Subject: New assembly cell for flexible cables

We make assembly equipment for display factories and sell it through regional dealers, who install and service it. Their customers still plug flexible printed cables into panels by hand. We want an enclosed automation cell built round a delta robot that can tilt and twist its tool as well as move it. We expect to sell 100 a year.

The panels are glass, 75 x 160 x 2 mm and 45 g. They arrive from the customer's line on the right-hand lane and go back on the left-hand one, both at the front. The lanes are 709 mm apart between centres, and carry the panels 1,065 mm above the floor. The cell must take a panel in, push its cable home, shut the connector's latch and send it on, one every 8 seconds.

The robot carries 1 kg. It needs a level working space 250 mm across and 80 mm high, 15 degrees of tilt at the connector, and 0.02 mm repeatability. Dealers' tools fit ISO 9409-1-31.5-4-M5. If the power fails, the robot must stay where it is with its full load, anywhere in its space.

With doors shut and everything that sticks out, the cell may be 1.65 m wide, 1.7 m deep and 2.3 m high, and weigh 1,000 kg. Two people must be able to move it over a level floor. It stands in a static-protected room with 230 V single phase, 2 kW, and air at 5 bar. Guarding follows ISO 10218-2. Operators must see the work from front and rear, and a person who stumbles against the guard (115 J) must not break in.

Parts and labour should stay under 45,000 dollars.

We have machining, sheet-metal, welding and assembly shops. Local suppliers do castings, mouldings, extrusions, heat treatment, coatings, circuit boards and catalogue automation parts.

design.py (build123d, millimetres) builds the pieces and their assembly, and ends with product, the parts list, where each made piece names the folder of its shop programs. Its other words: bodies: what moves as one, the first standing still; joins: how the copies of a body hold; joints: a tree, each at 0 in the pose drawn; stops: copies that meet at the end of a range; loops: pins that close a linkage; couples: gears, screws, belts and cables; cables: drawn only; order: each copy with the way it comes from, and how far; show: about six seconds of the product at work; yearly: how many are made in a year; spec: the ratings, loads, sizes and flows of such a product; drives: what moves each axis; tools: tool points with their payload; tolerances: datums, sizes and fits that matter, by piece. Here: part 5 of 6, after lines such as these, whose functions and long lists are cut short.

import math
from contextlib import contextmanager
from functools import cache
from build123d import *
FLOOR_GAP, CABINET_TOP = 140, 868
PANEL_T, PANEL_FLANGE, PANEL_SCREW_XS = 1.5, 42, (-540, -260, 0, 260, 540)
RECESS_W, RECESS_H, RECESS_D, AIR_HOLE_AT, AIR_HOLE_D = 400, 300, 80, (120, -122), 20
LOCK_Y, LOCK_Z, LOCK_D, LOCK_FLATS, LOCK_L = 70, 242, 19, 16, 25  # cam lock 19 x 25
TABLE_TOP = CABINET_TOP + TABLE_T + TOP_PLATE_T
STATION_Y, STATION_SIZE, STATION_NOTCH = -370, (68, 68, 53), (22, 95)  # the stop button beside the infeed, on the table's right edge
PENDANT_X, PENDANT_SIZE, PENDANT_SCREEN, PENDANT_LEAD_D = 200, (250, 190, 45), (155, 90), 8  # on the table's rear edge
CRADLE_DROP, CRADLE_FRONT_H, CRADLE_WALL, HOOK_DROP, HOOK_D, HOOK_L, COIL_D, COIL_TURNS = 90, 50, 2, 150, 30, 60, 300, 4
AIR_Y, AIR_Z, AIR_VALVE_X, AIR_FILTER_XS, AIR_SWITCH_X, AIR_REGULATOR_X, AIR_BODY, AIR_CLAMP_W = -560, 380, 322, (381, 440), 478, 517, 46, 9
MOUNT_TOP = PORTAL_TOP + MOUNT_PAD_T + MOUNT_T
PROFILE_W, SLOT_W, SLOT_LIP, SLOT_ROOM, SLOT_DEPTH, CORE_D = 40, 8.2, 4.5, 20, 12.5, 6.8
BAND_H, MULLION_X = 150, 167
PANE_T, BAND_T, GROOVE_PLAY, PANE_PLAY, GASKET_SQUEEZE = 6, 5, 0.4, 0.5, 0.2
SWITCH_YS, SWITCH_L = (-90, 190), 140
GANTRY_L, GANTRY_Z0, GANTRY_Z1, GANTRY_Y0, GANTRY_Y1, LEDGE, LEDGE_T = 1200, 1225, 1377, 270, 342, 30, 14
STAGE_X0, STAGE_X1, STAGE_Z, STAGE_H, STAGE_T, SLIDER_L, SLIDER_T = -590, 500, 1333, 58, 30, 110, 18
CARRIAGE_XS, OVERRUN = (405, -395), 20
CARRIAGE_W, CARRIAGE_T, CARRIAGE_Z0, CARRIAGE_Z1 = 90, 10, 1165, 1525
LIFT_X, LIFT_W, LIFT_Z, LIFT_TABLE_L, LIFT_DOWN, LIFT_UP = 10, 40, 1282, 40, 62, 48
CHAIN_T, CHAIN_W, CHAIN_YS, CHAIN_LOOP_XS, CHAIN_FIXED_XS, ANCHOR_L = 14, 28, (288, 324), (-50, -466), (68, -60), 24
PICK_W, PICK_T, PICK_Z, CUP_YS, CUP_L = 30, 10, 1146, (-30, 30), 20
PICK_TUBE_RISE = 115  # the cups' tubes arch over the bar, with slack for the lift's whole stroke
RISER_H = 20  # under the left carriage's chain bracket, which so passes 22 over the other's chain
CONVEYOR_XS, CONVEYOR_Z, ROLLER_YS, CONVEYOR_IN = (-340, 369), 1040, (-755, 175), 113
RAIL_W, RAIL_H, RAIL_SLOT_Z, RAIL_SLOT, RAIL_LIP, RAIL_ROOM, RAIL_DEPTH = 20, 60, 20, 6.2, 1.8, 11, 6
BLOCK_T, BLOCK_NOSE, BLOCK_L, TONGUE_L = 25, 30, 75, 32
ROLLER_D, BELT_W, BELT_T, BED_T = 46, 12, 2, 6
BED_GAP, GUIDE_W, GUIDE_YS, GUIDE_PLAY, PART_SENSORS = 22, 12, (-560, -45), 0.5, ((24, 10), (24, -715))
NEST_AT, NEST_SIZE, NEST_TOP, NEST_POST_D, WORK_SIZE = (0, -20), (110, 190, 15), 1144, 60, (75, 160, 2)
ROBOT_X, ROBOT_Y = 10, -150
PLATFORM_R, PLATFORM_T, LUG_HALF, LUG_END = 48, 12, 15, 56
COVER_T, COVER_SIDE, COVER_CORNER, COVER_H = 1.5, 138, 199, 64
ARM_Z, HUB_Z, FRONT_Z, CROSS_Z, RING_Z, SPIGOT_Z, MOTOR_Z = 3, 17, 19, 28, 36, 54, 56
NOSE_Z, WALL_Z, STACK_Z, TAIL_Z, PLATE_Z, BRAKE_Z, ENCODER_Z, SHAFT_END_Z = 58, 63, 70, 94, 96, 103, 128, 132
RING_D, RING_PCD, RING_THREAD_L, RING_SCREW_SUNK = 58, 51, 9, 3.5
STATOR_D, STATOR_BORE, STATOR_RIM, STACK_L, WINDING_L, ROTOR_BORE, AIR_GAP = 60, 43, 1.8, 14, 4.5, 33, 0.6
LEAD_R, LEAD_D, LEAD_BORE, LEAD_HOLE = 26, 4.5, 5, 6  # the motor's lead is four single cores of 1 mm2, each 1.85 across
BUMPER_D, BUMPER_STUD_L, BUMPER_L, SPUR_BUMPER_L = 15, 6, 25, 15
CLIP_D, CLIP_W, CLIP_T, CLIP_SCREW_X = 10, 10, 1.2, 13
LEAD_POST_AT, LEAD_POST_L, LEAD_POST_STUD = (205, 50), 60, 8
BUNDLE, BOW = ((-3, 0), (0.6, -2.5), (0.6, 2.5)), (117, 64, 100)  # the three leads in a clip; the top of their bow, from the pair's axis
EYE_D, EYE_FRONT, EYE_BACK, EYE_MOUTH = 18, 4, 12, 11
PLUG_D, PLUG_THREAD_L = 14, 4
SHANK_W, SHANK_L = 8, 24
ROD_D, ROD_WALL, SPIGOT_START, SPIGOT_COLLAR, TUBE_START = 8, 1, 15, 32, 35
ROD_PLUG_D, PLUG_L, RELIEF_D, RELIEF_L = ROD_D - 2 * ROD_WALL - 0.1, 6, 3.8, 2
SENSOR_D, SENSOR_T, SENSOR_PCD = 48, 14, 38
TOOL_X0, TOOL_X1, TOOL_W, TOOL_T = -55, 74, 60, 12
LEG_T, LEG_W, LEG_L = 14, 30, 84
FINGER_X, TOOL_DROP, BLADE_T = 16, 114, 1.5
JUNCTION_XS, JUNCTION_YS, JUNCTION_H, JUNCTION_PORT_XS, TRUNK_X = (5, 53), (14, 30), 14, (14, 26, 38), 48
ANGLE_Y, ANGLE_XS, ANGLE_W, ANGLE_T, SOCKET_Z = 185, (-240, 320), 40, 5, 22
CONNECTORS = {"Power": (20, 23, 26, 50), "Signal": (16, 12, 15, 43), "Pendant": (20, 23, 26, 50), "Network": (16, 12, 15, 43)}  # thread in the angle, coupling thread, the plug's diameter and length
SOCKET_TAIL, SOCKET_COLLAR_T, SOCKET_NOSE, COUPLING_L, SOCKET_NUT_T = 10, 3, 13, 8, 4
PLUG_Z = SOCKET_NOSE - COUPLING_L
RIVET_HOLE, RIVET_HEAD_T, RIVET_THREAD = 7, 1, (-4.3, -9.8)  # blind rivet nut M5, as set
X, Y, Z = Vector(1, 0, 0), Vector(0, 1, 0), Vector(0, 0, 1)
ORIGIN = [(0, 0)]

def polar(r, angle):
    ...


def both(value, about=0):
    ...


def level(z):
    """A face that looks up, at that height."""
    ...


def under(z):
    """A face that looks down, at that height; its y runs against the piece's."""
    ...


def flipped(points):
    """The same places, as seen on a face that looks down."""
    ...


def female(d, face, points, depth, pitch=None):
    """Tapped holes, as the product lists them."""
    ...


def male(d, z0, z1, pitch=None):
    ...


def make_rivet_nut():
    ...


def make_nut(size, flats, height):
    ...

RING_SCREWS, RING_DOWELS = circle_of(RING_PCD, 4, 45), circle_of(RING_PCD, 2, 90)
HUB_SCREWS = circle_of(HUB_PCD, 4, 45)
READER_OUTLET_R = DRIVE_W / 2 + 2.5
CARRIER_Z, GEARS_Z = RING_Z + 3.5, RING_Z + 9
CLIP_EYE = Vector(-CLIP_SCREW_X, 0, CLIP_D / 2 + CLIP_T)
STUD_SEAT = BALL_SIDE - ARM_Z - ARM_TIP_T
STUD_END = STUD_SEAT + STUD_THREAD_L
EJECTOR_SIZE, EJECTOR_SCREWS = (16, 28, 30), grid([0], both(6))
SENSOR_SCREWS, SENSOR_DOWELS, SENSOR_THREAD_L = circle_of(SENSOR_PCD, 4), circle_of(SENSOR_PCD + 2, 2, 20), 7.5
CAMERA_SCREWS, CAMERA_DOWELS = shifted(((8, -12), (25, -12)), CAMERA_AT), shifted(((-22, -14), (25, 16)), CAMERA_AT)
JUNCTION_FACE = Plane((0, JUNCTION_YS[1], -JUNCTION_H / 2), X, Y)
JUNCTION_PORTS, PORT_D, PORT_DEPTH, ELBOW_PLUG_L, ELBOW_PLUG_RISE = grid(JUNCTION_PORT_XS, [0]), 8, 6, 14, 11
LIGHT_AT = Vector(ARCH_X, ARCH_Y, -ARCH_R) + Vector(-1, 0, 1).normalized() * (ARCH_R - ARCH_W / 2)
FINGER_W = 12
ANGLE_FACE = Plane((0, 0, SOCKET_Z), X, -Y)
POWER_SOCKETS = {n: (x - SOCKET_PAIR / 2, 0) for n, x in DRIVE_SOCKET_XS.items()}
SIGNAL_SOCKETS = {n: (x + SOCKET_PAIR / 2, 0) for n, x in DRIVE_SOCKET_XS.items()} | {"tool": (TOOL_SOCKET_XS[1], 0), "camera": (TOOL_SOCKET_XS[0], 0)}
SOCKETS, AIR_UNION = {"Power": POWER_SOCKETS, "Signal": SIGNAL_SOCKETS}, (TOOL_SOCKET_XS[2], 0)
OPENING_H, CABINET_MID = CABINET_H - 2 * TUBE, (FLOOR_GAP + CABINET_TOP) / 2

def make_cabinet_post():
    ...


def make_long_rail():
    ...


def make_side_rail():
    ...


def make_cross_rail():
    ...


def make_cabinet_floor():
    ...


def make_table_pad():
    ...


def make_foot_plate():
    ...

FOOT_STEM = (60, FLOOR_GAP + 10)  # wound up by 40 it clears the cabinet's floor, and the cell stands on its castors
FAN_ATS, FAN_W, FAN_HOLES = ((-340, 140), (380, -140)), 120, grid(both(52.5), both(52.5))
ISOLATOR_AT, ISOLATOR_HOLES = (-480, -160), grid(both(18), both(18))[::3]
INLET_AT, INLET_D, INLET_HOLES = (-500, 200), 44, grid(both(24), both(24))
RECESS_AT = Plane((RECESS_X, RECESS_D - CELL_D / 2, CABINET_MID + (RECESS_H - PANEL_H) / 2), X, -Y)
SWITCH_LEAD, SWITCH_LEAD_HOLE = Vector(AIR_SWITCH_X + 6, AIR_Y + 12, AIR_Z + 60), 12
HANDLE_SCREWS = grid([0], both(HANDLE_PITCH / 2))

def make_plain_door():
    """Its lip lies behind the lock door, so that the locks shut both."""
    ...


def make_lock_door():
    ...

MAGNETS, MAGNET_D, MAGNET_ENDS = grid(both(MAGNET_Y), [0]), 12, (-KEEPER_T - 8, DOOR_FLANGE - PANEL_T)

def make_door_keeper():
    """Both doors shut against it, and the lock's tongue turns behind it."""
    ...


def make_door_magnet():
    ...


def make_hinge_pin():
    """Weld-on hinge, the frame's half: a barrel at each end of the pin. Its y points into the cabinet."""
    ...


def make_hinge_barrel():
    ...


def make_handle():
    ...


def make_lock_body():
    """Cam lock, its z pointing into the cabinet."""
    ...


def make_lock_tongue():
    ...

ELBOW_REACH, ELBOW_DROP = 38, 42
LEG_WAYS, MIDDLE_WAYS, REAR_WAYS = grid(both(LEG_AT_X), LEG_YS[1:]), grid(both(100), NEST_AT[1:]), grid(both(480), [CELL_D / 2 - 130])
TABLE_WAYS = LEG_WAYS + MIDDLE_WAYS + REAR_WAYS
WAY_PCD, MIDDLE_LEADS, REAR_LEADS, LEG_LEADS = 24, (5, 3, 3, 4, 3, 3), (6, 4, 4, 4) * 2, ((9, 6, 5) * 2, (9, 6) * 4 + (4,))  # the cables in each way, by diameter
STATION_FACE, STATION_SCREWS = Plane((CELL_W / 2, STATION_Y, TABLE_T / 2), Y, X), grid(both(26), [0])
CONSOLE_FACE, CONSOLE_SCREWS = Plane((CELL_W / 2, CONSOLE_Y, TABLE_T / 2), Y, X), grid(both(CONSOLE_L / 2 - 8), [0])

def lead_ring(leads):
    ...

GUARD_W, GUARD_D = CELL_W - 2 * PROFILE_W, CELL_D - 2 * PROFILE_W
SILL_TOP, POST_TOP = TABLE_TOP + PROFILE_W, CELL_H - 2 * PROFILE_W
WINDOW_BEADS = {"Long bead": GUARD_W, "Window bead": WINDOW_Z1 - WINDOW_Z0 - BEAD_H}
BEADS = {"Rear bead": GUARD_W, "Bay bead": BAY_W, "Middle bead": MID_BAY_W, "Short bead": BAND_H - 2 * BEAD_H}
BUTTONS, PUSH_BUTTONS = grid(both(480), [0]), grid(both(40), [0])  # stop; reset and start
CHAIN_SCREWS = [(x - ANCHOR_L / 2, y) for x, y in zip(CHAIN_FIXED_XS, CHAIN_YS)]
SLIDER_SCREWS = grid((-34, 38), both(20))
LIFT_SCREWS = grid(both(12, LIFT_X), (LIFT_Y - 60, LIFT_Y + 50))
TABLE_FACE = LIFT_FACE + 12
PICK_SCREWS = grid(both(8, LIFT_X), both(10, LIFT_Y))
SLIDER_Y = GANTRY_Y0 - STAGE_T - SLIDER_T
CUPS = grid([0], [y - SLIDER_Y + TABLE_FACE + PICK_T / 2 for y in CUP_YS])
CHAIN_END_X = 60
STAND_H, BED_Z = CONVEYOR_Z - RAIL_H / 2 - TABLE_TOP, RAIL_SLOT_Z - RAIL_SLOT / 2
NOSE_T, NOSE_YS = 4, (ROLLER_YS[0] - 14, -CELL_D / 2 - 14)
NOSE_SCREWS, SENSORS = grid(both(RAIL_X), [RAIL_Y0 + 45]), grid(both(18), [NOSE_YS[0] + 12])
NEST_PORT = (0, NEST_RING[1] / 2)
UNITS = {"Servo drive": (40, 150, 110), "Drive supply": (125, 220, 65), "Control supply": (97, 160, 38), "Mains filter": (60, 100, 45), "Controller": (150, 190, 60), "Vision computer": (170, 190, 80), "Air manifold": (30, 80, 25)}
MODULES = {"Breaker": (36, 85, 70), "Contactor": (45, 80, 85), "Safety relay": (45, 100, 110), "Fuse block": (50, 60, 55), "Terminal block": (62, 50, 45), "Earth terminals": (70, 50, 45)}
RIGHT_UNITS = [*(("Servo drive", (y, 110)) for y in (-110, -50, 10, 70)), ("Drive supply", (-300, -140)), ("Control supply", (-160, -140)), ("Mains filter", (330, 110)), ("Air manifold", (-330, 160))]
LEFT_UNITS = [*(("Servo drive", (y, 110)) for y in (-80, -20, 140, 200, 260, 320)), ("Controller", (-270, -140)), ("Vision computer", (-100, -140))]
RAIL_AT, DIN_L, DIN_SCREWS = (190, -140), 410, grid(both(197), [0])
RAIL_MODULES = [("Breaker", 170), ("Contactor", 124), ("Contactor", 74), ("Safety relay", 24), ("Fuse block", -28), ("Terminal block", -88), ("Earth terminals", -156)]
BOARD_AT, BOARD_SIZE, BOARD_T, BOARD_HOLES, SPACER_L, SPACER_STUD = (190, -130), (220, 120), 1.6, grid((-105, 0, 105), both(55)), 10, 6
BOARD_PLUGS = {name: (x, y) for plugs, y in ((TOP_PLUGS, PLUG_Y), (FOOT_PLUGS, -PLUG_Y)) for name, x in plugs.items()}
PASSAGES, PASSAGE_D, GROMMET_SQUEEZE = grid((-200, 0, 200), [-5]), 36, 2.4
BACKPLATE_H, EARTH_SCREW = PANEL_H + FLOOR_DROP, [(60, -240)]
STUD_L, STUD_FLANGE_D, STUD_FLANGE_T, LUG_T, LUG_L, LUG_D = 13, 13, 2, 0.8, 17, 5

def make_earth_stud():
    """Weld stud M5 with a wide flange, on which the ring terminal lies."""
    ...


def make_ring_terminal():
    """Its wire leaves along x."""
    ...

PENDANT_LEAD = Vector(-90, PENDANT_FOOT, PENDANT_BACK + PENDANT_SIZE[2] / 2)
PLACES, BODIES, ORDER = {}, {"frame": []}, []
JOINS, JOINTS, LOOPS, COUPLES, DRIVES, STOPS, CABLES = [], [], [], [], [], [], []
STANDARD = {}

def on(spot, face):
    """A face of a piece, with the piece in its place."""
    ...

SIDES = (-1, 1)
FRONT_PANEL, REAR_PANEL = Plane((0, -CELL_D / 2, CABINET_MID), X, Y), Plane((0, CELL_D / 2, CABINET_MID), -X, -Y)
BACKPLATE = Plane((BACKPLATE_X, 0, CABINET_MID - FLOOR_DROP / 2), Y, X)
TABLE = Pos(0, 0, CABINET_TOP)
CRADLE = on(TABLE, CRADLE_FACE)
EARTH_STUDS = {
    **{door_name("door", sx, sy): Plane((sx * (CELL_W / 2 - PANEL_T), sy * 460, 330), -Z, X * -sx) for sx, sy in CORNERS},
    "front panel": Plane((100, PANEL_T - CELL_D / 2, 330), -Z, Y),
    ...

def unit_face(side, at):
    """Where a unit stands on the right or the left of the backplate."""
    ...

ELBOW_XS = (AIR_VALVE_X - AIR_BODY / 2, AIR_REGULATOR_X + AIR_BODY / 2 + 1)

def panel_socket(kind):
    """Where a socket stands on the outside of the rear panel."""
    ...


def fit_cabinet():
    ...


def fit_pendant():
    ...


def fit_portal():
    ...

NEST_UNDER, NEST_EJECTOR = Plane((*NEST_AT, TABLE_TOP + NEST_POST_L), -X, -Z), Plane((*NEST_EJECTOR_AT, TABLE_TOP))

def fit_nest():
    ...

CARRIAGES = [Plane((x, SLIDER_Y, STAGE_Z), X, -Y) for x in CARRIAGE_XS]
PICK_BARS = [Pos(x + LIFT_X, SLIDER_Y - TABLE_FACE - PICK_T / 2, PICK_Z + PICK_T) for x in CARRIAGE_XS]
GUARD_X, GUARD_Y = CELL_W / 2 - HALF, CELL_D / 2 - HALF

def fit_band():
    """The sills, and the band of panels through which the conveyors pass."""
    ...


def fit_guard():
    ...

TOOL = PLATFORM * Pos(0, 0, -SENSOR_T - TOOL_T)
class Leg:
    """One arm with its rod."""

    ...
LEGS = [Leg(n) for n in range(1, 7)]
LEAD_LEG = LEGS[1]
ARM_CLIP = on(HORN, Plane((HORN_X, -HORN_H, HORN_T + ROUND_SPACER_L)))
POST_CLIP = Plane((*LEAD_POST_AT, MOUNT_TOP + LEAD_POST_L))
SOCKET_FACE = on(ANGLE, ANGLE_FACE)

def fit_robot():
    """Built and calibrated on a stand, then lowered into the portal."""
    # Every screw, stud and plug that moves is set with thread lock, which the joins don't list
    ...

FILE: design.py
# ======== Cables and air lines
# All but the earth wires have two cores or more. They are tied to rod and plates with cable ties; the ties, and the plugs that come with the cabinet's units, are not drawn

POWER, SIGNAL, AIR, EARTH = "#55585c rubber", "#9a9c9e rubber", "clear", "#9acd32 rubber"
TAKEN = {}
FREE_PLACES = {way: lead_ring(leads) for way, leads in zip(TABLE_WAYS, (*LEG_LEADS, MIDDLE_LEADS, MIDDLE_LEADS, REAR_LEADS, REAR_LEADS))}


def bends(d, *corners):
    """Straight runs with bends of four diameters' radius, as (body, point, way). A corner is a point of the frame, or (body, point)."""
    bodies, points = zip(*((c[0], Vector(c[1])) if isinstance(c, tuple) and isinstance(c[0], str) else ("frame", Vector(c)) for c in corners))
    runs = [b - a for a, b in zip(points, points[1:])]
    through = [(bodies[0], points[0], runs[0])]
    for k, (before, after) in enumerate(zip(runs, runs[1:]), 1):
        room = min(before.length * (0.48 if k > 1 else 0.95), after.length * (0.48 if k < len(runs) - 1 else 0.95))
        reach = min(4 * d * math.tan(math.radians(before.get_angle(after) / 2)) + 1, room)
        through += [(bodies[k], points[k] - before.normalized() * reach, before), (bodies[k], points[k] + after.normalized() * reach, after)]
    return [*through, (bodies[-1], points[-1], runs[-1])]


def lay(d, finish, through):
    CABLES.append({"d": d, "finish": finish, "through": [[body, [round(v, 1) for v in point], [round(v, 3) for v in way.normalized()]] for body, point, way in through]})


def cable(d, finish, *corners):
    lay(d, finish, bends(d, *corners))


def bundled(through, across, place):
    """One lead of a bundle: at this place of its section, whose x starts out across and doesn't twist."""
    lead = []
    for body, point, way in through:
        across = (across - way * across.dot(way) / way.dot(way)).normalized()
        lead.append((body, Plane(point, across, way).from_local_coords(place), way))
    return lead


def lane(way):
    """The next free place in a bundle."""
    TAKEN[way] = k = TAKEN.get(way, -1) + 1
    return Vector(*polar(3.3 * math.sqrt(k + 0.3), 137.5 * k), 6 * (k % 3))


def down(way, z, d):
    """From that height through the table, at the next free place for a cable of that diameter."""
    free = FREE_PLACES[way]
    at = Vector(way) + Vector(free.pop([size for size, _ in free].index(d))[1])
    return [at + Z * z, at + Z * (CABINET_TOP - 110 - lane(way).Z)]


def across(passage, toward):
    """Through the backplate."""
    shift = lane(passage)
    at = BACKPLATE.from_local_coords((passage[0] + shift.X, passage[1] + shift.Y, 0))
    return [at - X * toward * 230, at + X * toward * 230]


def plug(unit, row, column=0, copy=0):
    """The last straight run into a unit's plug."""
    side, at = [(side, at) for side, units in ((1, RIGHT_UNITS), (-1, LEFT_UNITS)) for name, at in units if name == unit][copy]
    width, height, depth = UNITS[unit]
    face = unit_face(side, at)
    return [face.from_local_coords((column * width / 5, row * height / 4, z)) for z in (170 + 12 * row + 5 * column, depth + 10)]


def terminal(module, row, column=0, copy=0):
    """The same into a module on the rail."""
    face, (width, height, depth) = unit_face(1, (RAIL_AT[0] + [y for name, y in RAIL_MODULES if name == module][copy], RAIL_AT[1])), MODULES[module]
    return [face.from_local_coords((column * width / 8, row * (height / 2 - 6), z)) for z in (190 + 6 * column, depth * 0.7 if height > 60 else depth)]


def board_plug(name):
    """The same onto the output board."""
    return [unit_face(-1, BOARD_AT).from_local_coords((*BOARD_PLUGS[name], z)) for z in (90, SPACER_L + BOARD_T)]


DRIVE_OF = {1: 0, 2: 1, 3: 2, 6: 3, 4: 4, 5: 5}


def into_plug(kind, name, rise=0):
    """The last straight run of a robot's lead into its plug."""
    tail = PLUG_Z + CONNECTORS[kind][3]
    return [SOCKET_FACE.from_local_coords((SOCKETS[kind][name][0], rise, z)) for z in (tail + 22, tail)]


def to_cabinet(d, finish, point, side, *end):
    """From the back of the connector angle, along the portal and down a rear leg."""
    start, way = SOCKET_FACE.from_local_coords((*point, -SOCKET_TAIL)), LEG_WAYS[side > 0]
    shift = lane((side, "portal"))
    y, z = ANGLE_Y + 60 + shift.X, start.Z + shift.Y
    cable(d, finish, start, (start.X, y, z), (way[0] + shift.X, y, z), *down(way, z, d), *end)


def wire_robot():
    centre, top = Vector(ROBOT_X, ROBOT_Y, MOUNT_TOP), MOUNT_TOP + 5
    for leg in LEGS:
        n, corner, drive = leg.number, Vector(*polar(1, leg.bearing + 60 * leg.side)), DRIVE_OF[leg.number]
        leads = ((LEAD_D, POWER, into_plug("Power", n, 3), [(LEAD_R, 0, STACK_Z + STACK_L + WINDING_L), (LEAD_R, 0, 146), (8, 26, 146), (-28, 26, 146)]),
                 (4, POWER, into_plug("Power", n, -3), [(-15, 17.5, 120), (-25, 29, 120), (-28.5, 31, 150)]),
                 (4, SIGNAL, into_plug("Signal", n, 2), [(-9, 12, 141), (-18, 17, 142), (-28, 19, 156)]),
                 (3, SIGNAL, into_plug("Signal", n, -2), [(0, -READER_OUTLET_R, FRONT_Z), (0, -READER_OUTLET_R, 38), (-28, -38, 60), (-28, -36, PLATE_Z + 7), (-29, -10, 148)]))
        for k, (d, finish, end, places) in enumerate(leads):
            inside = [leg.pivot + Z * up + leg.radial * radial + leg.out * out for up, radial, out in places]
            outside = inside[-1] + corner * (COVER_CORNER + 29 - (inside[-1] - centre).dot(corner))
            beyond = outside + corner * 45 - Z * 8
            x = ROBOT_X + math.copysign(300 + 5 * k + 20 * (leg.side > 0), corner.X)
            clear_of_arms = [] if corner.Y > 0.5 else [Vector(x, beyond.Y + 40, top), Vector(x, end[0].Y - 40, top)]
            cable(d, finish, *inside, outside, *([beyond] if clear_of_arms else []), *clear_of_arms, *end)
        for kind, d, finish, row in (("Power", 9, POWER, -1), ("Signal", 6, SIGNAL, 1)):
            to_cabinet(d, finish, SOCKETS[kind][n], 1 if drive < 4 else -1, *plug("Servo drive", row, -1, drive))
    to_cabinet(4, AIR, AIR_UNION, 1, *plug("Air manifold", 1))
    to_cabinet(5, SIGNAL, SIGNAL_SOCKETS["tool"], -1, *board_plug("tool"))
    to_cabinet(5, SIGNAL, SIGNAL_SOCKETS["camera"], -1, *plug("Vision computer", 1))


def wire_tool():
    leg = LEAD_LEG
    along, out, arm, rod = (leg.elbow - leg.wrist).normalized(), leg.out, f"arm {leg.number}", f"rod {leg.number}"
    beside, up = out * (ROD_D + CLIP_D) / 2, -ARM_CLIP.y_dir
    on_arm, on_post = (clip.from_local_coords(CLIP_EYE) for clip in (ARM_CLIP, POST_CLIP))
    bundle = [(rod, leg.wrist + along * 90 + beside, along), (rod, leg.elbow - along * 80 + beside, along),
              (rod, leg.elbow - along * 25 + out * 24 + leg.radial * 6, along + out * 0.3), (arm, leg.elbow - leg.arm * 32 + up * 12 + out * 24, up * 0.1 - leg.arm - out * 0.2),  # round the back of the elbow's socket
              (arm, on_arm - up * CLIP_W / 2, up), (arm, on_arm + up * CLIP_W / 2, up),
              ("frame", leg.pivot + leg.radial * BOW[0] + Z * BOW[1] + out * BOW[2], out * 3 - leg.radial - Z * 0.3),  # tied nowhere: a free bow, 220 long, between clips that are 150 to 172 apart
              ("frame", on_post - out * CLIP_W / 2, out)]

    def at(x, y, z):
        return ("platform", (TOOL * Pos(x, y, z)).position)

    head, back, low = TOOL_T + SENSOR_T + PLATFORM_T, EJECTOR_SIZE[1] / 2, -JUNCTION_H / 2
    ends = ((4, AIR, [at(4, back, head + 24), at(4, 34, head + 24), at(4, 34, head + 74)], [SOCKET_FACE.from_local_coords((*AIR_UNION, z)) for z in (60, SOCKET_NOSE)]),
            (5, SIGNAL, [at(TRUNK_X, JUNCTION_YS[1], low), at(TRUNK_X, 60, low), at(TRUNK_X, 60, head + 20)], into_plug("Signal", "tool")),
            (5, SIGNAL, [at(-8, 10, -22), at(-8, 62, -22), at(32, 66, -10), at(38, 62, head + 20)], into_plug("Signal", "camera")))
    for (d, finish, start, end), place in zip(ends, BUNDLE):
        lead = bundled(bundle, out, place)
        first, last = lead[0][1], lead[-1][1]
        lay(d, finish, bends(d, *start, (rod, first - along * 25), (rod, first))[:-1] + lead + bends(d, last, last + out * 35, *end)[1:])
    cable(4, AIR, at(-3, back, head + 8), at(-3, 32, head + 8), at(20, 42, head + 8), at(20, 58, 0), at(FINGER_X, 58, -LEG_L - 6), at(FINGER_X, FINGER_W / 2 + 15, -LEG_L - 6))
    (light, ejector, sensor), y, z = JUNCTION_PORT_XS, JUNCTION_YS[1] + ELBOW_PLUG_L, low + ELBOW_PLUG_RISE
    lamp = LIGHT_AT - Y * 14 + Vector(-1, 0, 1).normalized() * 8
    cable(4, SIGNAL, at(light, y, z), at(light, y, z + 14), at(lamp.X - 10, y, z + 14), at(*(lamp + Vector(-28, 0, 28))), at(*lamp))
    cable(4, SIGNAL, at(ejector, y, z), at(ejector, y, head + 16), at(4, 32, head + 16), at(4, back, head + 16))
    cable(3, SIGNAL, at(sensor, y, z), at(sensor, y, TOOL_T + 5), at(*polar(SENSOR_D / 2, math.degrees(math.atan2(y, sensor))), TOOL_T + 5))


def wire_gantry():
    low, high = GANTRY_Z1 + 2 + CHAIN_T / 2, CARRIAGE_Z1 - 2 - CHAIN_T / 2
    for k, (x, y) in enumerate(CHAIN_SCREWS):
        body, at, side, r = f"carriage {k + 1}", CARRIAGES[k], -SIDES[k], (high - low) / 2
        end, bend = CARRIAGE_XS[k] + CHAIN_END_X, CHAIN_LOOP_XS[k]
        carrier = body if k else "frame"
        for strand in both(CHAIN_T / 2, y):  # the cable chain with the four leads in it, as two strands; its bend travels half as far as the carriage
            way = [("frame", (x - 6, low), -X), (carrier, (bend, low), -X), (carrier, (bend - r, low + r), Z), (carrier, (bend, high), X), (body, (end - 6, high), X)]
            CABLES.append({"d": CHAIN_T, "finish": "black plastic", "through": [[owner, [u, strand, v], list(heading)] for owner, (u, v), heading in way]})
        front = SLIDER_Y - CARRIAGE_T
        valve = [[(CARRIAGE_XS[k] - 28, front - v, z) for z in (LIFT_Z + 50, LIFT_Z + 16)] for v in (20, 30)]
        if k == 0:
            loads = ([(end + 40, y, STAGE_Z + 75), (end - 20, SLIDER_Y + 10, STAGE_Z + 75), (end - 20, SLIDER_Y + 10, STAGE_Z + STAGE_H / 2 + 6)],
                     [(end + 40, front - 20, high - 10), (CARRIAGE_XS[k] + LIFT_X + LIFT_W / 2 - 2, front - 20, high - 10)],
                     [(end + 30, y, STAGE_Z + 100), (end - 120, SLIDER_Y + 8, STAGE_Z + 70), (end - 120, front - 20, STAGE_Z + 40), *valve[0]],
                     [(end + 34, y, STAGE_Z + 106), (end - 126, SLIDER_Y + 8, STAGE_Z + 76), (end - 126, front - 30, STAGE_Z + 40), *valve[1]])
        else:  # from the rear lane they rise over the bracket, and so over the front lane's chain
            above = CARRIAGE_Z1 + RISER_H + 35
            runs = ([(CARRIAGE_XS[k] - 42, SLIDER_Y + 25, z) for z in (above, STAGE_Z + STAGE_H / 2 + 6)], [(CARRIAGE_XS[k] + LIFT_X, front - 22, z) for z in (above, CARRIAGE_Z1 + 27)],
                    *([(*foot[:2], above), foot] for _, foot in valve))
            loads = [[(end + 40 - 3 * n, y + 6.5 * (n - 1.5), above), *run] for n, run in enumerate(runs)]
        sources = ((6, POWER, plug("Servo drive", -1, -1, 6 + k)), (6, POWER, plug("Servo drive", -1, -1, 8 + k)), (4, SIGNAL, board_plug(f"pick {k + 1}")), (4, AIR, plug("Air manifold", -k)))
        for n, ((d, finish, source), load) in enumerate(zip(sources, loads)):
            strand, behind = y + 6.5 * (n - 1.5), GANTRY_Y1 + 8 + 7 * n
            way = down(REAR_WAYS[side > 0], TABLE_TOP + 50, d)
            over = [Vector(-side * 220, way[1].Y, way[1].Z)] if (finish == AIR) == (side < 0) else []
            cable(d, finish, (x - 6, strand, low), (x + 60 - 7 * n, strand, low), (x + 60 - 7 * n, behind + 25, low), (x + 60 - 7 * n + side * 40, behind + 10, GANTRY_Z1 - 50), (side * 560, behind, GANTRY_Z1 - 50),
                  (side * 560, behind, TABLE_TOP + 70), *way, *over, *source)
            cable(d, finish, (body, (end - 6, strand, high)), (body, (end + 40 - 3 * n, strand, high)), *((body, point) for point in load))
        for n, (_, cup) in enumerate(CUPS):
            bar = PICK_BARS[k].position
            cable(4, AIR, (body, (CARRIAGE_XS[k] - 28, front - 44, LIFT_Z - 10 * n)), (body, (CARRIAGE_XS[k] - 28, front - 110, LIFT_Z - 10 * n)), (f"lift {k + 1}", bar + Vector(0, cup, PICK_TUBE_RISE)), (f"lift {k + 1}", bar + Vector(0, cup, 15)))


def wire_cell():
    def to_board(side, name):
        return [*(across(PASSAGES[2], -1) if side > 0 else [Vector(-280, 60, CABINET_TOP - 140)]), *board_plug(name)]

    def to_relay(side, column):
        return [*([Vector(230, REAR_WAYS[0][1], CABINET_TOP - 110)] if side < 0 else []), *terminal("Safety relay", 1, side * column)]

    for k, side in enumerate(SIDES):
        x = CONVEYOR_XS[k]
        motor = Vector(x - side * (CONVEYOR_IN + BLOCK_T + 36), ROLLER_YS[1] - 142, CONVEYOR_Z)
        cable(5, POWER, motor, motor - Y * 50, *down(MIDDLE_WAYS[k], CONVEYOR_Z, 5), *to_board(side, f"conveyor {k + 1}"))
        for n, (u, y) in enumerate(SENSORS):
            below, inside = CONVEYOR_Z - RAIL_H / 2 - NOSE_T - 2, CONVEYOR_Z - RAIL_H / 2 + 4
            run = [(x + u, v, z) for v, z in ((y + 11, below), (NOSE_YS[1] + 6, below), (NOSE_YS[1] + 26, inside), (NEST_AT[1] - 60, inside), (NEST_AT[1], TABLE_TOP + 50))]
            cable(3, SIGNAL, *run, *down(MIDDLE_WAYS[k], TABLE_TOP + 50, 3), *to_board(side, f"sensor {2 * k + n + 1}"))
        for n, (u, y) in enumerate(PART_SENSORS):
            eye = Vector(x + u, y + 11 * SIDES[n], CONVEYOR_Z + BED_Z - 4.5)
            bend = NEST_AT[1] - 5 - 20 * n
            cable(3, SIGNAL, eye, (eye.X, bend, eye.Z), (eye.X, bend, TABLE_TOP + 60), *down(MIDDLE_WAYS[k], TABLE_TOP + 60, 3), *(across(PASSAGES[0], -1) if side > 0 else [Vector(-260, -200, CABINET_TOP - 150)]), *plug("Controller", 1, side * (0.6 + 0.6 * n)))
        port = NEST_EJECTOR.from_local_coords((side * EJECTOR_SIZE[0] / 2, 0, 22))
        cable(4, AIR if side > 0 else SIGNAL, port, port + X * side * 90, *down(MIDDLE_WAYS[k], TABLE_TOP + 45, 4), *(plug("Air manifold", 0, -1) if side > 0 else to_board(side, "nest")))
        for points, end in ((BUTTONS, to_relay(side, 3)), (PUSH_BUTTONS, to_relay(side, 0) if side > 0 else [Vector(-280, -100, CABINET_TOP - 140), *plug("Controller", -1, 1)])):
            button = Vector(points[k][0], GUARD_Y - BAND_T / 2 - 44, SILL_TOP + BAND_H / 2)
            cable(4, SIGNAL, button, *([button - Y * 35] if points is PUSH_BUTTONS else []), *down(REAR_WAYS[k], button.Z, 4), *end)
        for n, y in enumerate(SWITCH_YS):
            x, z = side * (GUARD_W / 2 - 34 + 22 * n), POST_TOP - 25
            by = [(x, y + SWITCH_L / 2 + 25, z), (x - side * 12, y + SWITCH_L / 2 + 70, z)] if n == 0 else []
            x -= side * 12 * (n == 0)
            cable(4, SIGNAL, (side * (GUARD_W / 2 - 34 + 22 * n), y + SWITCH_L / 2, z), *by, (x, GUARD_D / 2 - 8, z), (x, GUARD_D / 2 - 8, TABLE_TOP + 50), *down(REAR_WAYS[k], TABLE_TOP + 50, 4), *to_relay(side, 1 + n))
    port, mouth = NEST_EJECTOR.from_local_coords((0, -EJECTOR_SIZE[1] / 2, 22)), NEST_UNDER.from_local_coords((*NEST_PORT, 15))
    cable(4, AIR, port, (mouth.X, mouth.Y, port.Z), mouth)


def wire_cabinet():
    def link(d, finish, start, end, *between):
        cable(d, finish, *start[::-1], *between, *end)

    def on_rear(at, *depths):
        return [REAR_PANEL.from_local_coords((*at, depth)) for depth in depths]

    isolator = [on_rear((ISOLATOR_AT[0] + x, ISOLATOR_AT[1]), 170, PANEL_T + 62) for x in both(14)]
    cable(9, POWER, *on_rear(INLET_AT, 24, 170), *isolator[0])
    link(9, POWER, isolator[1], terminal("Breaker", 1))
    link(7, POWER, terminal("Breaker", -1), plug("Mains filter", -1), Vector(260, 330, CABINET_MID - 80))
    link(7, POWER, plug("Mains filter", 1, -1), terminal("Contactor", 1, copy=0), Vector(260, 320, CABINET_MID + 60))
    link(7, POWER, terminal("Contactor", -1, copy=0), terminal("Contactor", 1, copy=1))
    link(7, POWER, terminal("Contactor", -1, copy=1), plug("Drive supply", 1), Vector(250, 0, CABINET_MID - 210))
    link(7, POWER, plug("Drive supply", -1), terminal("Terminal block", -1, 0), Vector(250, -100, CABINET_MID - 240))
    link(7, POWER, plug("Mains filter", 1, 1), plug("Control supply", 1), Vector(270, 0, CABINET_MID + 180))
    ways = (terminal("Earth terminals", row, column - 3.5) for row in (-1, 1) for column in range(8))
    seats = {"backplate": unit_face(1, EARTH_SCREW[0]), **{name: stud.offset(STUD_FLANGE_T) for name, stud in EARTH_STUDS.items()}}
    for n, (name, seat) in enumerate(seats.items()):
        lead = [seat.from_local_coords(p) for p in ((LUG_L, 0, LUG_D / 2), (LUG_L + 25, 0, LUG_D / 2), (LUG_L + 60, 0, 70))]
        if name in BODIES:
            x, y = lead[0].X, lead[0].Y  # a door's strap hangs in a loop, and goes round the backplate's end
            lead = [*((name, p) for p in lead[:2]), Vector(0.8 * x, 0.7 * y, 225), Vector(0.7 * x, y, 225), Vector(200, y, 225 + 6 * n)]
        cable(4, EARTH, *lead, *next(ways))
    for start in (plug("Drive supply", 0), plug("Control supply", 0), terminal("Terminal block", 1, -3), terminal("Fuse block", -1, -3)):
        link(4, EARTH, start, next(ways))
    link(4, EARTH, plug("Mains filter", 0), next(ways), Vector(280, 200, CABINET_MID - 100))
    link(4, EARTH, on_rear((INLET_AT[0] + 12, INLET_AT[1]), 150, 24), next(ways))
    link(6, POWER, plug("Control supply", -1), terminal("Fuse block", -1))
    link(4, POWER, terminal("Fuse block", 1, 3), terminal("Safety relay", -1, -3))
    for d, finish, start, column in ((5, POWER, terminal("Fuse block", 1, 2), 0), (4, SIGNAL, terminal("Safety relay", -1, -1), -1)):
        link(d, finish, start, plug("Servo drive", -1, 0.5 * column, 3))
    link(5, POWER, plug("Servo drive", -1, 0.5, 3), plug("Servo drive", -1, 0, 4), *across(PASSAGES[1], -1))
    for k in (0, 1):
        link(3, SIGNAL, terminal("Safety relay", -1, 3 * k), terminal("Contactor", -1, 3, k))
        link(3, SIGNAL, terminal("Safety relay", -1, -2 - 1.7 * k), terminal("Contactor", 1, 3.5, k))  # the reset loop, through both mirror contacts
    link(3, SIGNAL, terminal("Contactor", 1, 2, 0), terminal("Contactor", 1, 2, 1))
    link(3, SIGNAL, terminal("Safety relay", -1, 1), plug("Controller", 0), *across(PASSAGES[0], -1))
    link(6, POWER, terminal("Fuse block", 1, 1), terminal("Contactor", 1, -2, 0))
    link(6, POWER, terminal("Contactor", -1, -2, 0), terminal("Contactor", -1, -2, 1))
    link(6, POWER, terminal("Contactor", 1, -2, 1), board_plug("motor supply"), *across(PASSAGES[2], -1))
    link(7, POWER, terminal("Terminal block", 1, 0), plug("Servo drive", -1, 1, 3))
    link(7, POWER, terminal("Terminal block", 1, 1), plug("Servo drive", -1, 1, 4), *across(PASSAGES[1], -1))
    for column, end in ((-1, plug("Controller", -1)), (-2, plug("Vision computer", -1)), (-3, board_plug("supply"))):
        link(5, POWER, terminal("Fuse block", 1, column), end, *across(PASSAGES[column < -2], -1))
    link(4, SIGNAL, plug("Controller", 1), plug("Servo drive", 1, 1, 0), *across(PASSAGES[0], 1))
    link(4, SIGNAL, plug("Servo drive", 1, 1, 3), plug("Servo drive", 1, 1, 4), *across(PASSAGES[1], -1))
    link(4, SIGNAL, plug("Controller", 0, 1), plug("Vision computer", 0))
    link(4, SIGNAL, plug("Controller", 0, -1), board_plug("bus"), Vector(-250, 0, CABINET_MID - 60))
    for k in (0, 1, 2, 4, 5, 6, 7, 8):
        link(7, POWER, plug("Servo drive", 0, 1, k), plug("Servo drive", -1, 1, k + 1) if k > 2 else plug("Servo drive", 0, 0, k + 1))
        link(4, SIGNAL, plug("Servo drive", 1, 0, k), plug("Servo drive", 1, 1, k + 1))
    for k, (x, y) in enumerate(FAN_ATS):
        start = on_rear((x + 52, y + 52 * SIDES[k]), 130, PANEL_T + 38)
        link(4, POWER, start, board_plug(f"fan {k + 1}"), Vector(-150, start[0].Y - 20, start[0].Z))
    outlet, hole = Vector(ELBOW_XS[1] + ELBOW_REACH, AIR_Y, AIR_Z - ELBOW_DROP), RECESS_AT.from_local_coords((*AIR_HOLE_AT, 0))
    cable(3, SIGNAL, SWITCH_LEAD, SWITCH_LEAD + Y * 110, *across(PASSAGES[0], -1), *plug("Controller", -1, -1))
    cable(8, AIR, outlet, outlet - Z * 45, hole - Y * 45, hole + Y * 70, *plug("Air manifold", 0, 1))

def wire_controls():
    stations = ((4, STATION_FACE, 0, terminal("Safety relay", 1, 3.7)), (6, CONSOLE_FACE, -4, terminal("Safety relay", -1, 2.2)), (4, CONSOLE_FACE, 4, [*across(PASSAGES[0], -1), *plug("Controller", -1, 0.5)]))
    for d, face, shift, end in stations:
        start = on(TABLE, face).from_local_coords((shift, 0))
        inside = start - X * (STATION_NOTCH[1] - 12)
        cable(d, SIGNAL, start, inside, inside - Z * 110, *end)
    for kind, shift, end in (("Pendant", -4, terminal("Safety relay", 1, -3.8)), ("Pendant", 4, plug("Vision computer", 1, 1)), ("Network", 0, plug("Vision computer", 1, -1))):
        tail, behind = (panel_socket(kind).from_local_coords((0, shift, z)) for z in (-SOCKET_TAIL, -110))
        cable(6, SIGNAL, tail, behind, Vector(math.copysign(260, end[0].X), behind.Y - 40, behind.Z), *end)
    centre = Vector(0, (HOOK_D + PENDANT_LEAD_D - COIL_D) / 2 - HOOK_DROP, PENDANT_LEAD_D)
    coil = [CRADLE.from_local_coords(centre + Vector(*polar(COIL_D / 2, 45 * k - 90), k * (PENDANT_LEAD_D + 1) / 8)) for k in range(-1, 8 * COIL_TURNS + 2)]
    turns = [("frame", point, ahead - behind) for behind, point, ahead in zip(coil, coil[1:], coil[2:])]
    start, tail = CRADLE.from_local_coords(PENDANT_LEAD), panel_socket("Pendant").from_local_coords((0, 0, PLUG_Z + CONNECTORS["Pendant"][3]))
    lay(PENDANT_LEAD_D, POWER, [("frame", start, -Z), ("frame", start + Vector(75, -10, -200), -Z), *turns, ("frame", tail + Vector(70, 70, -20), -X), ("frame", tail, -Y)])


# ======== Parts list

ALU, STEEL, SHEET, PROFILE = "aluminium 6061-T6", "mild steel S235", "steel DC01", "aluminium 6063-T6"
BEIGE, GREY, SILVER = "#d6c3ad paint", "#b9b9be paint", "#dedee2 anodised aluminium"


def made(names, material, finish, **more):
    return {name: {"folder": name.lower().replace(" ", "_"), "material": material, "finish": finish, **more} for name in ([names] if isinstance(names, str) else names)}


def bought(name, unit, material, finish, grams, **more):
    return {name: {"bought": unit, "material": material, "finish": finish, "grams": grams, **more}}


MOTOR = "frameless torque motor 60 x 14, bore 33, 0.7 N m, 48 V 7.7 A"
REDUCER = "precision planetary reducer set 10:1, 12, 48 and 108 teeth of module 0.4, preloaded planets, under 1 arcmin, ring 58, 20 N m peak"
BRAKE = "spring-applied servo brake 1 N m, 24 V, bore 6, 46 x 25, with centring sleeves and a recess 29 for the encoder"
ENCODER = "absolute optical kit encoder 30 mm, 23 bit, multi-turn, 5 V"
ARM_ENCODER = "absolute magnetic ring encoder 44 x 30, 19 bit, 5 V"
CROSS = "crossed roller bearing 25 x 41 x 8"


def connector(kind, rating, grams):
    mount, coupling = CONNECTORS[kind][:2]
    return {**bought(f"{kind} receptacle", f"keyed panel connector M{coupling}, {rating}", "brass", "nickel", grams, threads=male(mount, 0, -SOCKET_TAIL, 1.5) + male(coupling, SOCKET_COLLAR_T, SOCKET_NOSE, 1)),
            **bought(f"{kind} plug", f"keyed cable connector M{coupling} with coupling nut and cable grip, {rating}", "brass", "nickel", 2 * grams, threads=female(coupling, under(0), ORIGIN, COUPLING_L, 1))}


ROBOT_PIECES = {
    **made("Robot base", ALU, SILVER),
    **made("Drive cover", "aluminium 5052-H32", GREY),
    **made("Gear housing", ALU, "black anodised aluminium"),
    **made("Motor housing", ALU, "black anodised aluminium"),
    **made("End plate", "steel C45", "blackened steel"),
    **made("Output shaft", "alloy steel 42CrMo4", "steel"),
    **made("Rotor shaft", "alloy steel 42CrMo4", "steel"),
    **made("Arm", "aluminium 7075-T6", SILVER),
    **made("Ball stud", "stainless steel 420", "stainless steel", threads=male(5, STUD_SEAT + RELIEF_L, STUD_END)),
    **made("Socket", "aluminium 7075-T6", SILVER, threads=female(PLUG_D, under(-EYE_BACK), ORIGIN, PLUG_THREAD_L + 2, 1) + female(5, Plane.YZ.offset(SHANK_L), ORIGIN, 11)),
    **made("Liner", "acetal (POM)", "black plastic"),
    **made("Socket plug", "phosphor bronze", "bronze", threads=male(PLUG_D, -EYE_BACK, PLUG_THREAD_L - EYE_BACK, 1)),
    **made("Rod spigot", "stainless steel 304", "stainless steel", threads=male(5, SPIGOT_START, SPIGOT_COLLAR - RELIEF_L)),
    **made("Rod tube", "stainless steel 304", "stainless steel"),
    **made("Platform", "aluminium 7075-T6", SILVER),
    **made("Tool plate", ALU, SILVER),
    **made("Tool leg", ALU, SILVER),
    **made("Tool sole", ALU, SILVER),
    **made("Finger holder", ALU, SILVER),
    **made("Light arch", ALU, SILVER),
    **made("Suction finger", ALU, "black anodised aluminium"),
    **made("Latch blade", "stainless steel 304", "stainless steel"),
    **made("Ball seat", "phosphor bronze", "bronze"),
    **made("Seat spring", "spring steel", "steel"),
    **made("Connector angle", PROFILE, SILVER, threads=female(CONNECTORS["Power"][0], ANGLE_FACE, POWER_SOCKETS.values(), ANGLE_T, 1.5) + female(CONNECTORS["Signal"][0], ANGLE_FACE, [*SIGNAL_SOCKETS.values(), AIR_UNION], ANGLE_T, 1.5)),
    **made("Stop block", ALU, SILVER),
    **made("Lead horn", "aluminium 5052-H32", SILVER),
    **bought("Stator", MOTOR, "laminated silicon steel", "steel", 95),
    **bought("Windings", MOTOR, "copper, potted", "copper", 27),
    **bought("Rotor", MOTOR, "steel ring with neodymium magnets", "nickel", 55),
    **bought("Ring gear", REDUCER, "alloy steel", "grey steel", 170, threads=female(3, under(RING_Z), RING_SCREWS, RING_THREAD_L)),
    **bought("Planet carrier", REDUCER, "alloy steel", "steel", 120, threads=female(4, under(RING_Z), HUB_SCREWS, GEARS_Z - 1 - RING_Z)),
    **bought("Sun gear", REDUCER, "alloy steel", "steel", 5),
    **bought("Crossed roller inner", CROSS, "bearing steel", "ground steel", 22),
    **bought("Crossed roller outer", CROSS, "bearing steel", "ground steel", 28),
    **bought("Lead sleeve", "insulating sleeve 6 x 5 x 9, with collar", "rubber silicone", "black rubber", 0.1),
    **bought("Lip seal", "shaft seal 32 x 42 x 4, low drag", "rubber NBR", "black rubber", 3),
    **bought("Brake body", BRAKE, "mild steel", "zinc steel", 200),
    **bought("Brake disc", BRAKE, "steel hub, disc with linings", "black linings", 12),
    **bought("Spring pin", "slotted spring pin ISO 8752 3 x 12, heavy duty, 6.32 kN", "spring steel", "oiled spring steel", 0.4, flexible=True),
    **bought("Key", "parallel key DIN 6885 A 2 x 2 x 8", "steel C45", "steel", 0.3),
    **bought("Encoder carrier", ENCODER, "PPS-GF40", "#e6e0d0 plastic", 6),
    **bought("Encoder board", ENCODER, "glass-epoxy board", "green", 4),
    **bought("Encoder cap", ENCODER, "PC", "black plastic", 2),
    **bought("Encoder disc", ENCODER, "glass on a brass hub", "brass", 3),
    **bought("Arm scale", ARM_ENCODER, "magnetic rubber on stainless steel", "dark grey steel", 9),
    **bought("Arm reader", ARM_ENCODER, "aluminium", "black anodised aluminium", 5),
    **bought("Bumper", "urethane bumper 15 x 25, 70 Shore A, 65 N/mm, stud M4 x 6", "rubber, polyurethane", "black rubber", 7, threads=male(4, 0, -BUMPER_STUD_L)),
    **bought("Spur bumper", "urethane bumper 15 x 15, 70 Shore A, 130 N/mm, stud M4 x 6", "rubber, polyurethane", "black rubber", 5, threads=male(4, 0, -BUMPER_STUD_L)),
    **bought("Lead clip", "nylon P-clip 10 mm, 10 wide, M5", "PA6", "black plastic", 0.9, flexible=True),
    **bought("Round spacer", "aluminium round spacer M5 x 20, plain, outside 10", "aluminium", SILVER, 3),
    **bought("Lead post", "hexagon standoff M5 x 60, male and female, 10 across flats", "steel", "zinc steel", 40, threads=male(5, 0, -LEAD_POST_STUD) + female(5, level(LEAD_POST_L), ORIGIN, 12)),
    **bought("Wave washer", "wave spring washer for a bore of 19, 18.6 x 15.3 x 0.25, 25 N", "spring steel", "steel", 0.2, flexible=True),
    **bought("Force sensor", "three-axis force sensor 48 x 14, 120 N, with overload stops that bear 1200 N and a built-in amplifier, 24 V, RS-485", "aluminium", "dark grey paint", 65, threads=female(4, under(TOOL_T), SENSOR_SCREWS, SENSOR_THREAD_L)),
    **bought("Camera", "machine vision camera 5 MP with 25 mm lens, 24 V", "aluminium", SILVER, 160, threads=female(3, level(0), CAMERA_SCREWS, 8)),
    **bought("Side light", "LED spot light 24 V 3 W", "aluminium", "#77777c paint", 35, threads=female(4, Plane(LIGHT_AT, X, Y), ORIGIN, 9)),
    **bought("Vacuum ejector", "vacuum ejector with valve and vacuum switch, 24 V", "PBT", "#c8c6c4 plastic", 35),
    **bought("Tube fitting", "push-in fitting M5, tube 4", "brass", "nickel", 4, threads=male(5, 0, -4)),
    **bought("Tool junction", "passive junction box, three keyed ports M8 of 4 poles, with a trunk cable of 8 cores", "PBT", "#c8c6c4 plastic", 20, threads=female(PORT_D, JUNCTION_FACE, JUNCTION_PORTS, PORT_DEPTH + 1, 1)),
    **bought("Elbow plug", "keyed cable connector M8, angled, with coupling screw, 4 poles", "PUR on brass", "#c8c6c4 plastic", 4, threads=male(PORT_D, 0, -PORT_DEPTH, 1)),
    **bought("Air union", "push-in bulkhead union M16 x 1.5, tube 4", "brass", "nickel", 25, threads=male(CONNECTORS["Signal"][0], 0, -SOCKET_TAIL, 1.5)),
    **connector("Power", "6 poles, 28 A", 55),
    **connector("Signal", "12 poles, screened", 20),
}

AIR_SET = "air set G1/4: shut-off valve, filter, mist separator, pressure switch, regulator set to 0.45 MPa"
STAGE = "linear motor stage 1090 long, two sliders of 90 N, 48 V, with absolute scale"
LIFT = "ball screw slide 40 wide, stroke 110, with servo 48 V 100 W, brake and absolute encoder"
WORM = "worm gear motor 24 V 2.8 A, 110 rpm, 2.7 N m, hollow shaft 12"
LOCK, WELD_HINGE, GATE_HINGE = "cam lock 19 x 25, cam 40, quarter turn", "weld-on hinge 12 x 70", "profile hinge 40, 50 long"
CASTOR, ISOLATOR, STOP_BUTTON = "castor 70 x 46, 300 kg", "lockable isolator 2 pole, 230 V 25 A, with terminal shrouds", "emergency stop button 22 mm, 40 mm head, 2 NC"
PUSH_BUTTON = "push button 22 mm, momentary, flush, 1 NO"
AIR_GREY, WHITE = "#bdbdc0 paint", "#f4f4f6 paint"

CELL_PIECES = {
    **made(("Cabinet post", "Long rail", "Cross rail", "Table pad", "Door keeper", "Front leg", "Rear leg", "Long beam", "Side beam", "Cross beam", "Tube cap", "Gusset", "Leg shoe"), STEEL, BEIGE),
    **made(("Cabinet floor", "Front panel", "Rear panel", "Air recess", "Lock door", "Plain door"), SHEET, BEIGE),
    **made(("Side rail", "Foot plate", "Gantry post", "Post plate", "Post gusset"), STEEL, GREY),
    **made(("Long pad", "Short pad"), STEEL, WHITE),
    **made(("Top plate", "Mounting plate", "Datum block", "Carriage plate", "Pick plate", "Pick bar", "Roller block", "Nest post"), ALU, SILVER),
    **made("Work stop", ALU, SILVER),
    **made(("Conveyor bed", "Side guide"), "aluminium 5052-H32", SILVER),
    **made(("Guard post", "Long sill", "Side sill", "Band rail", "Mullion", "Top rail", "Roof beam", "Hanger post", "Side head", "Window bar", "Gate stile", "Gate rail", "Conveyor rail", *WINDOW_BEADS, *BEADS), PROFILE, SILVER),
    **made(("Roof", "Left panel", "Right panel", "Band panel", "Button panel", "Socket plate", "Chain bracket", "Bulkhead", "Nose plate", "Gate stop"), "aluminium 5052-H32", SILVER),
    **made(("Window pane", "Transom pane", "Tall pane", "Lower pane", "Upper pane"), "PC", "clear"),
    **made(("Idler roller", "Drive roller"), "aluminium 7075-T6", "polished aluminium"),
    **made("Table", STEEL, "#222224 paint"),
    **made("Gantry beam", PROFILE, "#9a9a9e anodised aluminium"),
    **made("Backplate", "galvanised steel DX51D", "zinc steel"),
    **made("Conveyor stand", STEEL, "zinc steel"),
    **made("Nest", "acetal (POM)", "black plastic"),
    **made("Output board", "FR4", "green"),
    **made("Corner pad", STEEL, GREY),
    **made("Bracket riser", ALU, SILVER),
    **bought("Display panel", "display panel 75 x 160, the work", "glass", "black glass", 45, prop=True),
    **bought("Levelling foot", "levelling foot M16 x 90, base 100, 1500 kg", "steel", "chrome", 900, threads=male(16, *FOOT_STEM)),
    **bought("Castor fork", CASTOR, "steel", "zinc steel", 500),
    **bought("Castor wheel", CASTOR, "PA6", "#b0b0b2 plastic", 200),
    **bought("Hinge pin", WELD_HINGE, STEEL, "steel", 50),
    **bought("Hinge barrel", WELD_HINGE, STEEL, "steel", 30),
    **bought("Handle", "bow handle 130, M6", "aluminium", "chrome", 60, threads=female(6, under(0), HANDLE_SCREWS, 14)),
    **bought("Gate handle", "bow handle 130, counterbored", "aluminium", GREY, 55),
    **bought("Door magnet", "screw-in magnetic catch M12 x 1, 30 N", "steel", "nickel", 22, threads=male(MAGNET_D, *MAGNET_ENDS, 1)),
    **bought("Lock body", LOCK, "zinc", "chrome", 45, threads=male(LOCK_D, 0, LOCK_L, 1)),
    **bought("Lock nut", LOCK, "steel", "zinc steel", 6, threads=female(LOCK_D, level(4), ORIGIN, 4, 1)),
    **bought("Lock tongue", LOCK, "steel", "chrome", 30),
    **bought("Air valve", AIR_SET, "aluminium", AIR_GREY, 200),
    **bought("Air filter", AIR_SET, "aluminium", AIR_GREY, 230),
    **bought("Air regulator", AIR_SET, "aluminium", AIR_GREY, 300),
    **bought("Air joiner", AIR_SET, "aluminium", AIR_GREY, 260),
    **bought("Air elbow", AIR_SET, "aluminium", AIR_GREY, 25),
    **bought("Slot nut M6", "slot nut for profile 40, slot 8, M6", "steel", "zinc steel", 12, threads=female(6, level(SLOT_LIP - 0.5), ORIGIN, 9.4)),
    **bought("Slot nut M5", "slot nut for profile 20, slot 6, M5", "steel", "zinc steel", 3, threads=female(5, level(RAIL_LIP - 0.5), ORIGIN, 4.1)),
    **bought("End cap", "end cap for profile 40 x 80", "PA6", "#cfcfd2 plastic", 10),
    **bought("Post leaf", GATE_HINGE, "zinc", SILVER, 55),
    **bought("Gate leaf", GATE_HINGE, "zinc", SILVER, 50),
    **bought("Tall gasket", "glazing channel for slot 8 and pane 6, tall ring", "rubber EPDM", "#9a9a9a rubber", 135),
    **bought("Lower gasket", "glazing channel for slot 8 and pane 6, lower ring", "rubber EPDM", "#9a9a9a rubber", 95),
    **bought("Upper gasket", "glazing channel for slot 8 and pane 6, upper ring", "rubber EPDM", "#9a9a9a rubber", 85),
    **bought("Gate switch", "guard switch with holding magnet, 24 V, two channels", "PA6-GF30", "#d2d2d4 plastic", 330),
    **bought("Switch target", "armature plate for guard switch", "steel", "zinc steel", 75),
    **bought("Earthing point", "ESD earthing point with two sockets", "zinc", "#55555a paint", 220),
    **bought("Stage base", STAGE, "aluminium", "#f0eef0 anodised aluminium", 8500),
    **bought("Stage slider", STAGE, "aluminium", "#d8d2d0 anodised aluminium", 900, threads=female(5, level(STAGE_T + SLIDER_T), SLIDER_SCREWS, 12)),
    **bought("Lift body", LIFT, "aluminium", "#cfc8c8 anodised aluminium", 1500, threads=female(4, under(CARRIAGE_T), flipped(LIFT_SCREWS), 10)),
    **bought("Lift table", LIFT, "steel", "steel", 160, threads=female(4, level(TABLE_FACE), PICK_SCREWS, 9)),
    **bought("Pick valve", "vacuum ejector with valve and vacuum switch, 24 V, 30 l/min", "PBT", "#8e8c8c plastic", 90),
    **bought("Vacuum cup", "bellows vacuum cup 20, M5", "silicone on brass", "black rubber", 6, threads=male(5, 0, 4)),
    **bought("Chain anchor", "end bracket for cable chain 14 x 28", "PA6", "black plastic", 4),
    **bought("Conveyor belt", "elastic antistatic flat belt 12 x 2, stretched 4%", "rubber, polyurethane", "black rubber", 60),
    **bought("Gear motor", WORM, "aluminium", "dark grey paint", 950),
    **bought("Motor sleeve", WORM, "steel", "steel", 70),
    **bought("Part sensor", "diffuse light sensor 24 V, looking through its base", "PBT", "white plastic", 10),
    **bought("Hand sensor", "diffuse light sensor 24 V, looking from its side", "PBT", "white plastic", 10),
    **bought("Servo drive", "servo drive 48 V, 10 A, 25 A peak, EtherCAT, two encoder inputs, safe torque off, safe limited speed, dynamic brake", "aluminium", "#3c4046 paint", 550),
    **bought("Drive supply", "power supply 230 V to 48 V, 1500 W, with inrush limiter, soft start and brake resistor", "aluminium", "#3c4046 paint", 2600),
    **bought("Control supply", "power supply 230 V to 24 V, 480 W", "aluminium", "#3c4046 paint", 900),
    **bought("Mains filter", "mains filter 230 V 16 A", "aluminium", "#3c4046 paint", 400),
    **bought("Controller", "embedded motion controller 24 V 25 W, EtherCAT, two RS-485, eight inputs with a current-limited sensor supply", "aluminium", "#3c4046 paint", 1200),
    **bought("Vision computer", "fanless vision computer 24 V 60 W", "aluminium", "#3c4046 paint", 2200),
    **bought("Air manifold", "air manifold, one push-in port 8 and four of 4", "aluminium", SILVER, 120),
    **bought("Breaker", "circuit breaker 2 pole C16, rail clip", "PA6 V0", "#d0d0cc plastic", 220),
    **bought("Contactor", "safety contactor 3 pole, 230 V AC 25 A, 24 V DC 20 A, with mirror contact, coil 24 V, rail clip", "PA6 V0", "#d0d0cc plastic", 380),
    **bought("Safety relay", "configurable safety relay 24 V, 24 safe inputs, monitored reset, instant and delayed outputs, three lamp outputs, rail clip", "PA6 V0", "#d0d0cc plastic", 330),
    **bought("Fuse block", "fuse terminals 24 V, 12.5 A, 6.3 A and four of 4 A, with terminals for 0 V, rail clip", "PA6 V0", "#d0d0cc plastic", 140),
    **bought("Terminal block", "distribution terminals 48 V and 0 V, 40 A, rail clip", "PA6 V0", "#d0d0cc plastic", 150),
    **bought("Earth terminals", "earth terminals 4 mm2, sixteen ways, rail clip", "PA6 V0", "#9acd32 plastic", 185),
    **bought("Earth stud", "earthing weld stud M5 x 11, flange 13 x 2", STEEL, "copper plated steel", 3.7, threads=male(5, STUD_FLANGE_T, STUD_L)),
    **bought("Ring terminal", "crimp ring terminal M5, 1.5 to 2.5 mm2", "copper", "tinned copper", 1),
    **bought("Rivet nut", "blind rivet nut M5, flat head 11, sheet 0.5 to 3", "steel", "zinc steel", 2, threads=female(5, level(RIVET_THREAD[0]), ORIGIN, RIVET_THREAD[0] - RIVET_THREAD[1])),
    **bought("Leg conduit", "cable conduit 40 x 2 with a flanged end, 825 long", "PVC", "#c8c8c8 plastic", 270),
    **bought("DIN rail", "top-hat rail 35 x 7.5, 410 long", "steel", "zinc steel", 135),
    **bought("Board spacer", "hexagon standoff M3 x 10, male and female", "brass", "nickel", 2, threads=male(3, 0, -SPACER_STUD) + female(3, level(SPACER_L), ORIGIN, 7)),
    **bought("Filter fan", "filter fan 120 x 38, 24 V 5 W", "PBT", "black plastic", 260, threads=female(4, under(0), FAN_HOLES, 12)),
    **bought("Isolator", ISOLATOR, "PA6 V0", "grey plastic", 170, threads=female(4, under(0), flipped(ISOLATOR_HOLES), 12)),
    **bought("Isolator knob", ISOLATOR, "PA6 V0", "red plastic", 25),
    **bought("Mains inlet", "mains inlet plug IEC 60309, 230 V 16 A, 3 pole, with terminal shroud", "PA6 V0", "blue plastic", 95, threads=female(4, level(0), INLET_HOLES, 9)),
    **bought("Air grommet", "grommet for hole 20", "rubber EPDM", "#77777a rubber", 2),
    **bought("Lead grommet", "grommet for hole 12", "rubber EPDM", "#77777a rubber", 1),
    **bought("Backplate grommet", "grommet for hole 36", "rubber EPDM", "black rubber", 4),
    **bought("Table grommet", "slit sealing grommet for hole 44, 35 long, for six cables, IP54", "rubber EPDM", "black rubber", 65),
    **bought("Rear grommet", "slit sealing grommet for hole 44, 35 long, for eight cables, IP54", "rubber EPDM", "black rubber", 62),
    **bought("Stop station", "emergency stop button in a box 68 x 68 x 53, 40 mm head, 2 NC", "PC", "#e8c81e plastic", 190),
    **bought("Control station", "control station 180 x 68 x 53, 24 V: lit start and reset buttons, fault lamp, key selector of three positions", "PC", "#d0d0cc plastic", 420),
    **bought("Teach pendant", "teach pendant 24 V with 7 inch touch screen, stop button, three-position enabling switch and 5 m lead", "PC-ABS", "#3c4046 plastic", 1100),
    **bought("Pendant cradle", "wall cradle for the teach pendant, with cable hook", "PC-ABS", "#3c4046 plastic", 330),
    **connector("Pendant", "19 poles, screened", 55),
    "Network receptacle": connector("Network", "Ethernet, X-coded", 20)["Network receptacle"],
    **bought("Network cap", "sealing cap for a panel connector M12", "brass", "nickel", 7, threads=female(CONNECTORS["Network"][1], under(0), ORIGIN, COUPLING_L, 1)),
    **bought("Pendant socket nut", "lock nut M20 x 1.5", "brass", "nickel", 8, threads=female(CONNECTORS["Pendant"][0], level(SOCKET_NUT_T), ORIGIN, SOCKET_NUT_T, 1.5)),
    **bought("Network socket nut", "lock nut M16 x 1.5", "brass", "nickel", 6, threads=female(CONNECTORS["Network"][0], level(SOCKET_NUT_T), ORIGIN, SOCKET_NUT_T, 1.5)),
    **bought("Pane sleeve", "flanged spacer sleeve for M6, 12 x 6, flange 20", "steel", "zinc steel", 7),
    **bought("Stop button", STOP_BUTTON, "PA6", "red plastic", 40),
    **bought("Stop contacts", STOP_BUTTON, "PA6", "black plastic", 45),
    **bought("Push button", PUSH_BUTTON, "PA6", "green plastic", 15),
    **bought("Push contacts", PUSH_BUTTON, "PA6", "black plastic", 22),
}

STANDARD.update({"Nut M5": "ISO4032 M5", "Thin nut M5": "ISO4035 M5", "Thin nut M12": "ISO4035 M12x1", "Thin nut M16": "ISO4035 M16", "Set screw M3x4": "ISO4026 M3x4"})

fit_cabinet()
fit_portal()
fit_nest()
fit_band()
fit_robot()
fit_guard()
fit_pendant()
wire_robot()
wire_tool()
wire_gantry()
wire_cell()
wire_cabinet()
wire_controls()

OVER_BELT, OVER_NEST = (CARRIAGE_XS[0] + LIFT_X - x for x in (CONVEYOR_XS[1], NEST_AT[0]))
OVER_OUTFEED, OVER_NEST_FROM_LEFT = (x - CARRIAGE_XS[1] - LIFT_X for x in (CONVEYOR_XS[0], NEST_AT[0]))
LIFT_ON_BELT, LIFT_ON_NEST = (z - PICK_Z + CUP_L for z in (CONVEYOR_Z + ROLLER_D / 2 + BELT_T + WORK_SIZE[2], NEST_TOP))


def copies(piece, shape):
    return [spot * shape for spot in PLACES[piece]]


def pose(x, y, z, turn=(0, 0, 0)):
    """The six arms' angles for a place and a tilt of the platform."""
    return {f"J{leg.number}": round(Leg(leg.number, Location((x, y, z), turn)).angle - leg.angle, 2) for leg in LEGS}


if __name__ == "__main__":
    assembly = Compound(children=[
        *copies("Cabinet post", make_cabinet_post()),  # Cabinet post
        *copies("Long rail", make_long_rail()),  # Long rail
        *copies("Side rail", make_side_rail()),  # Side rail
        *copies("Foot plate", make_foot_plate()),  # Foot plate
        *copies("Cabinet floor", make_cabinet_floor()),  # Cabinet floor
        *copies("Earth stud", make_earth_stud()),  # Earth stud
        *copies("Cross rail", make_cross_rail()),  # Cross rail
        *copies("Table pad", make_table_pad()),  # Table pad
        *copies("Door keeper", make_door_keeper()),  # Door keeper
        *copies("Lock door", make_lock_door()),  # Lock door
        *copies("Hinge pin", make_hinge_pin()),  # Hinge pin
        *copies("Hinge barrel", make_hinge_barrel()),  # Hinge barrel
        *copies("Plain door", make_plain_door()),  # Plain door
        *copies("Rivet nut", make_rivet_nut()),  # Rivet nut
        *copies("Ring terminal", make_ring_terminal()),  # Ring terminal
        *copies("Door magnet", make_door_magnet()),  # Door magnet
        *copies("Handle", make_handle()),  # Handle
        *copies("Lock body", make_lock_body()),  # Lock body
        *copies("Lock nut", make_nut(LOCK_D, 23, 4)),  # Lock nut
        *copies("Lock tongue", make_lock_tongue()),  # Lock tongue
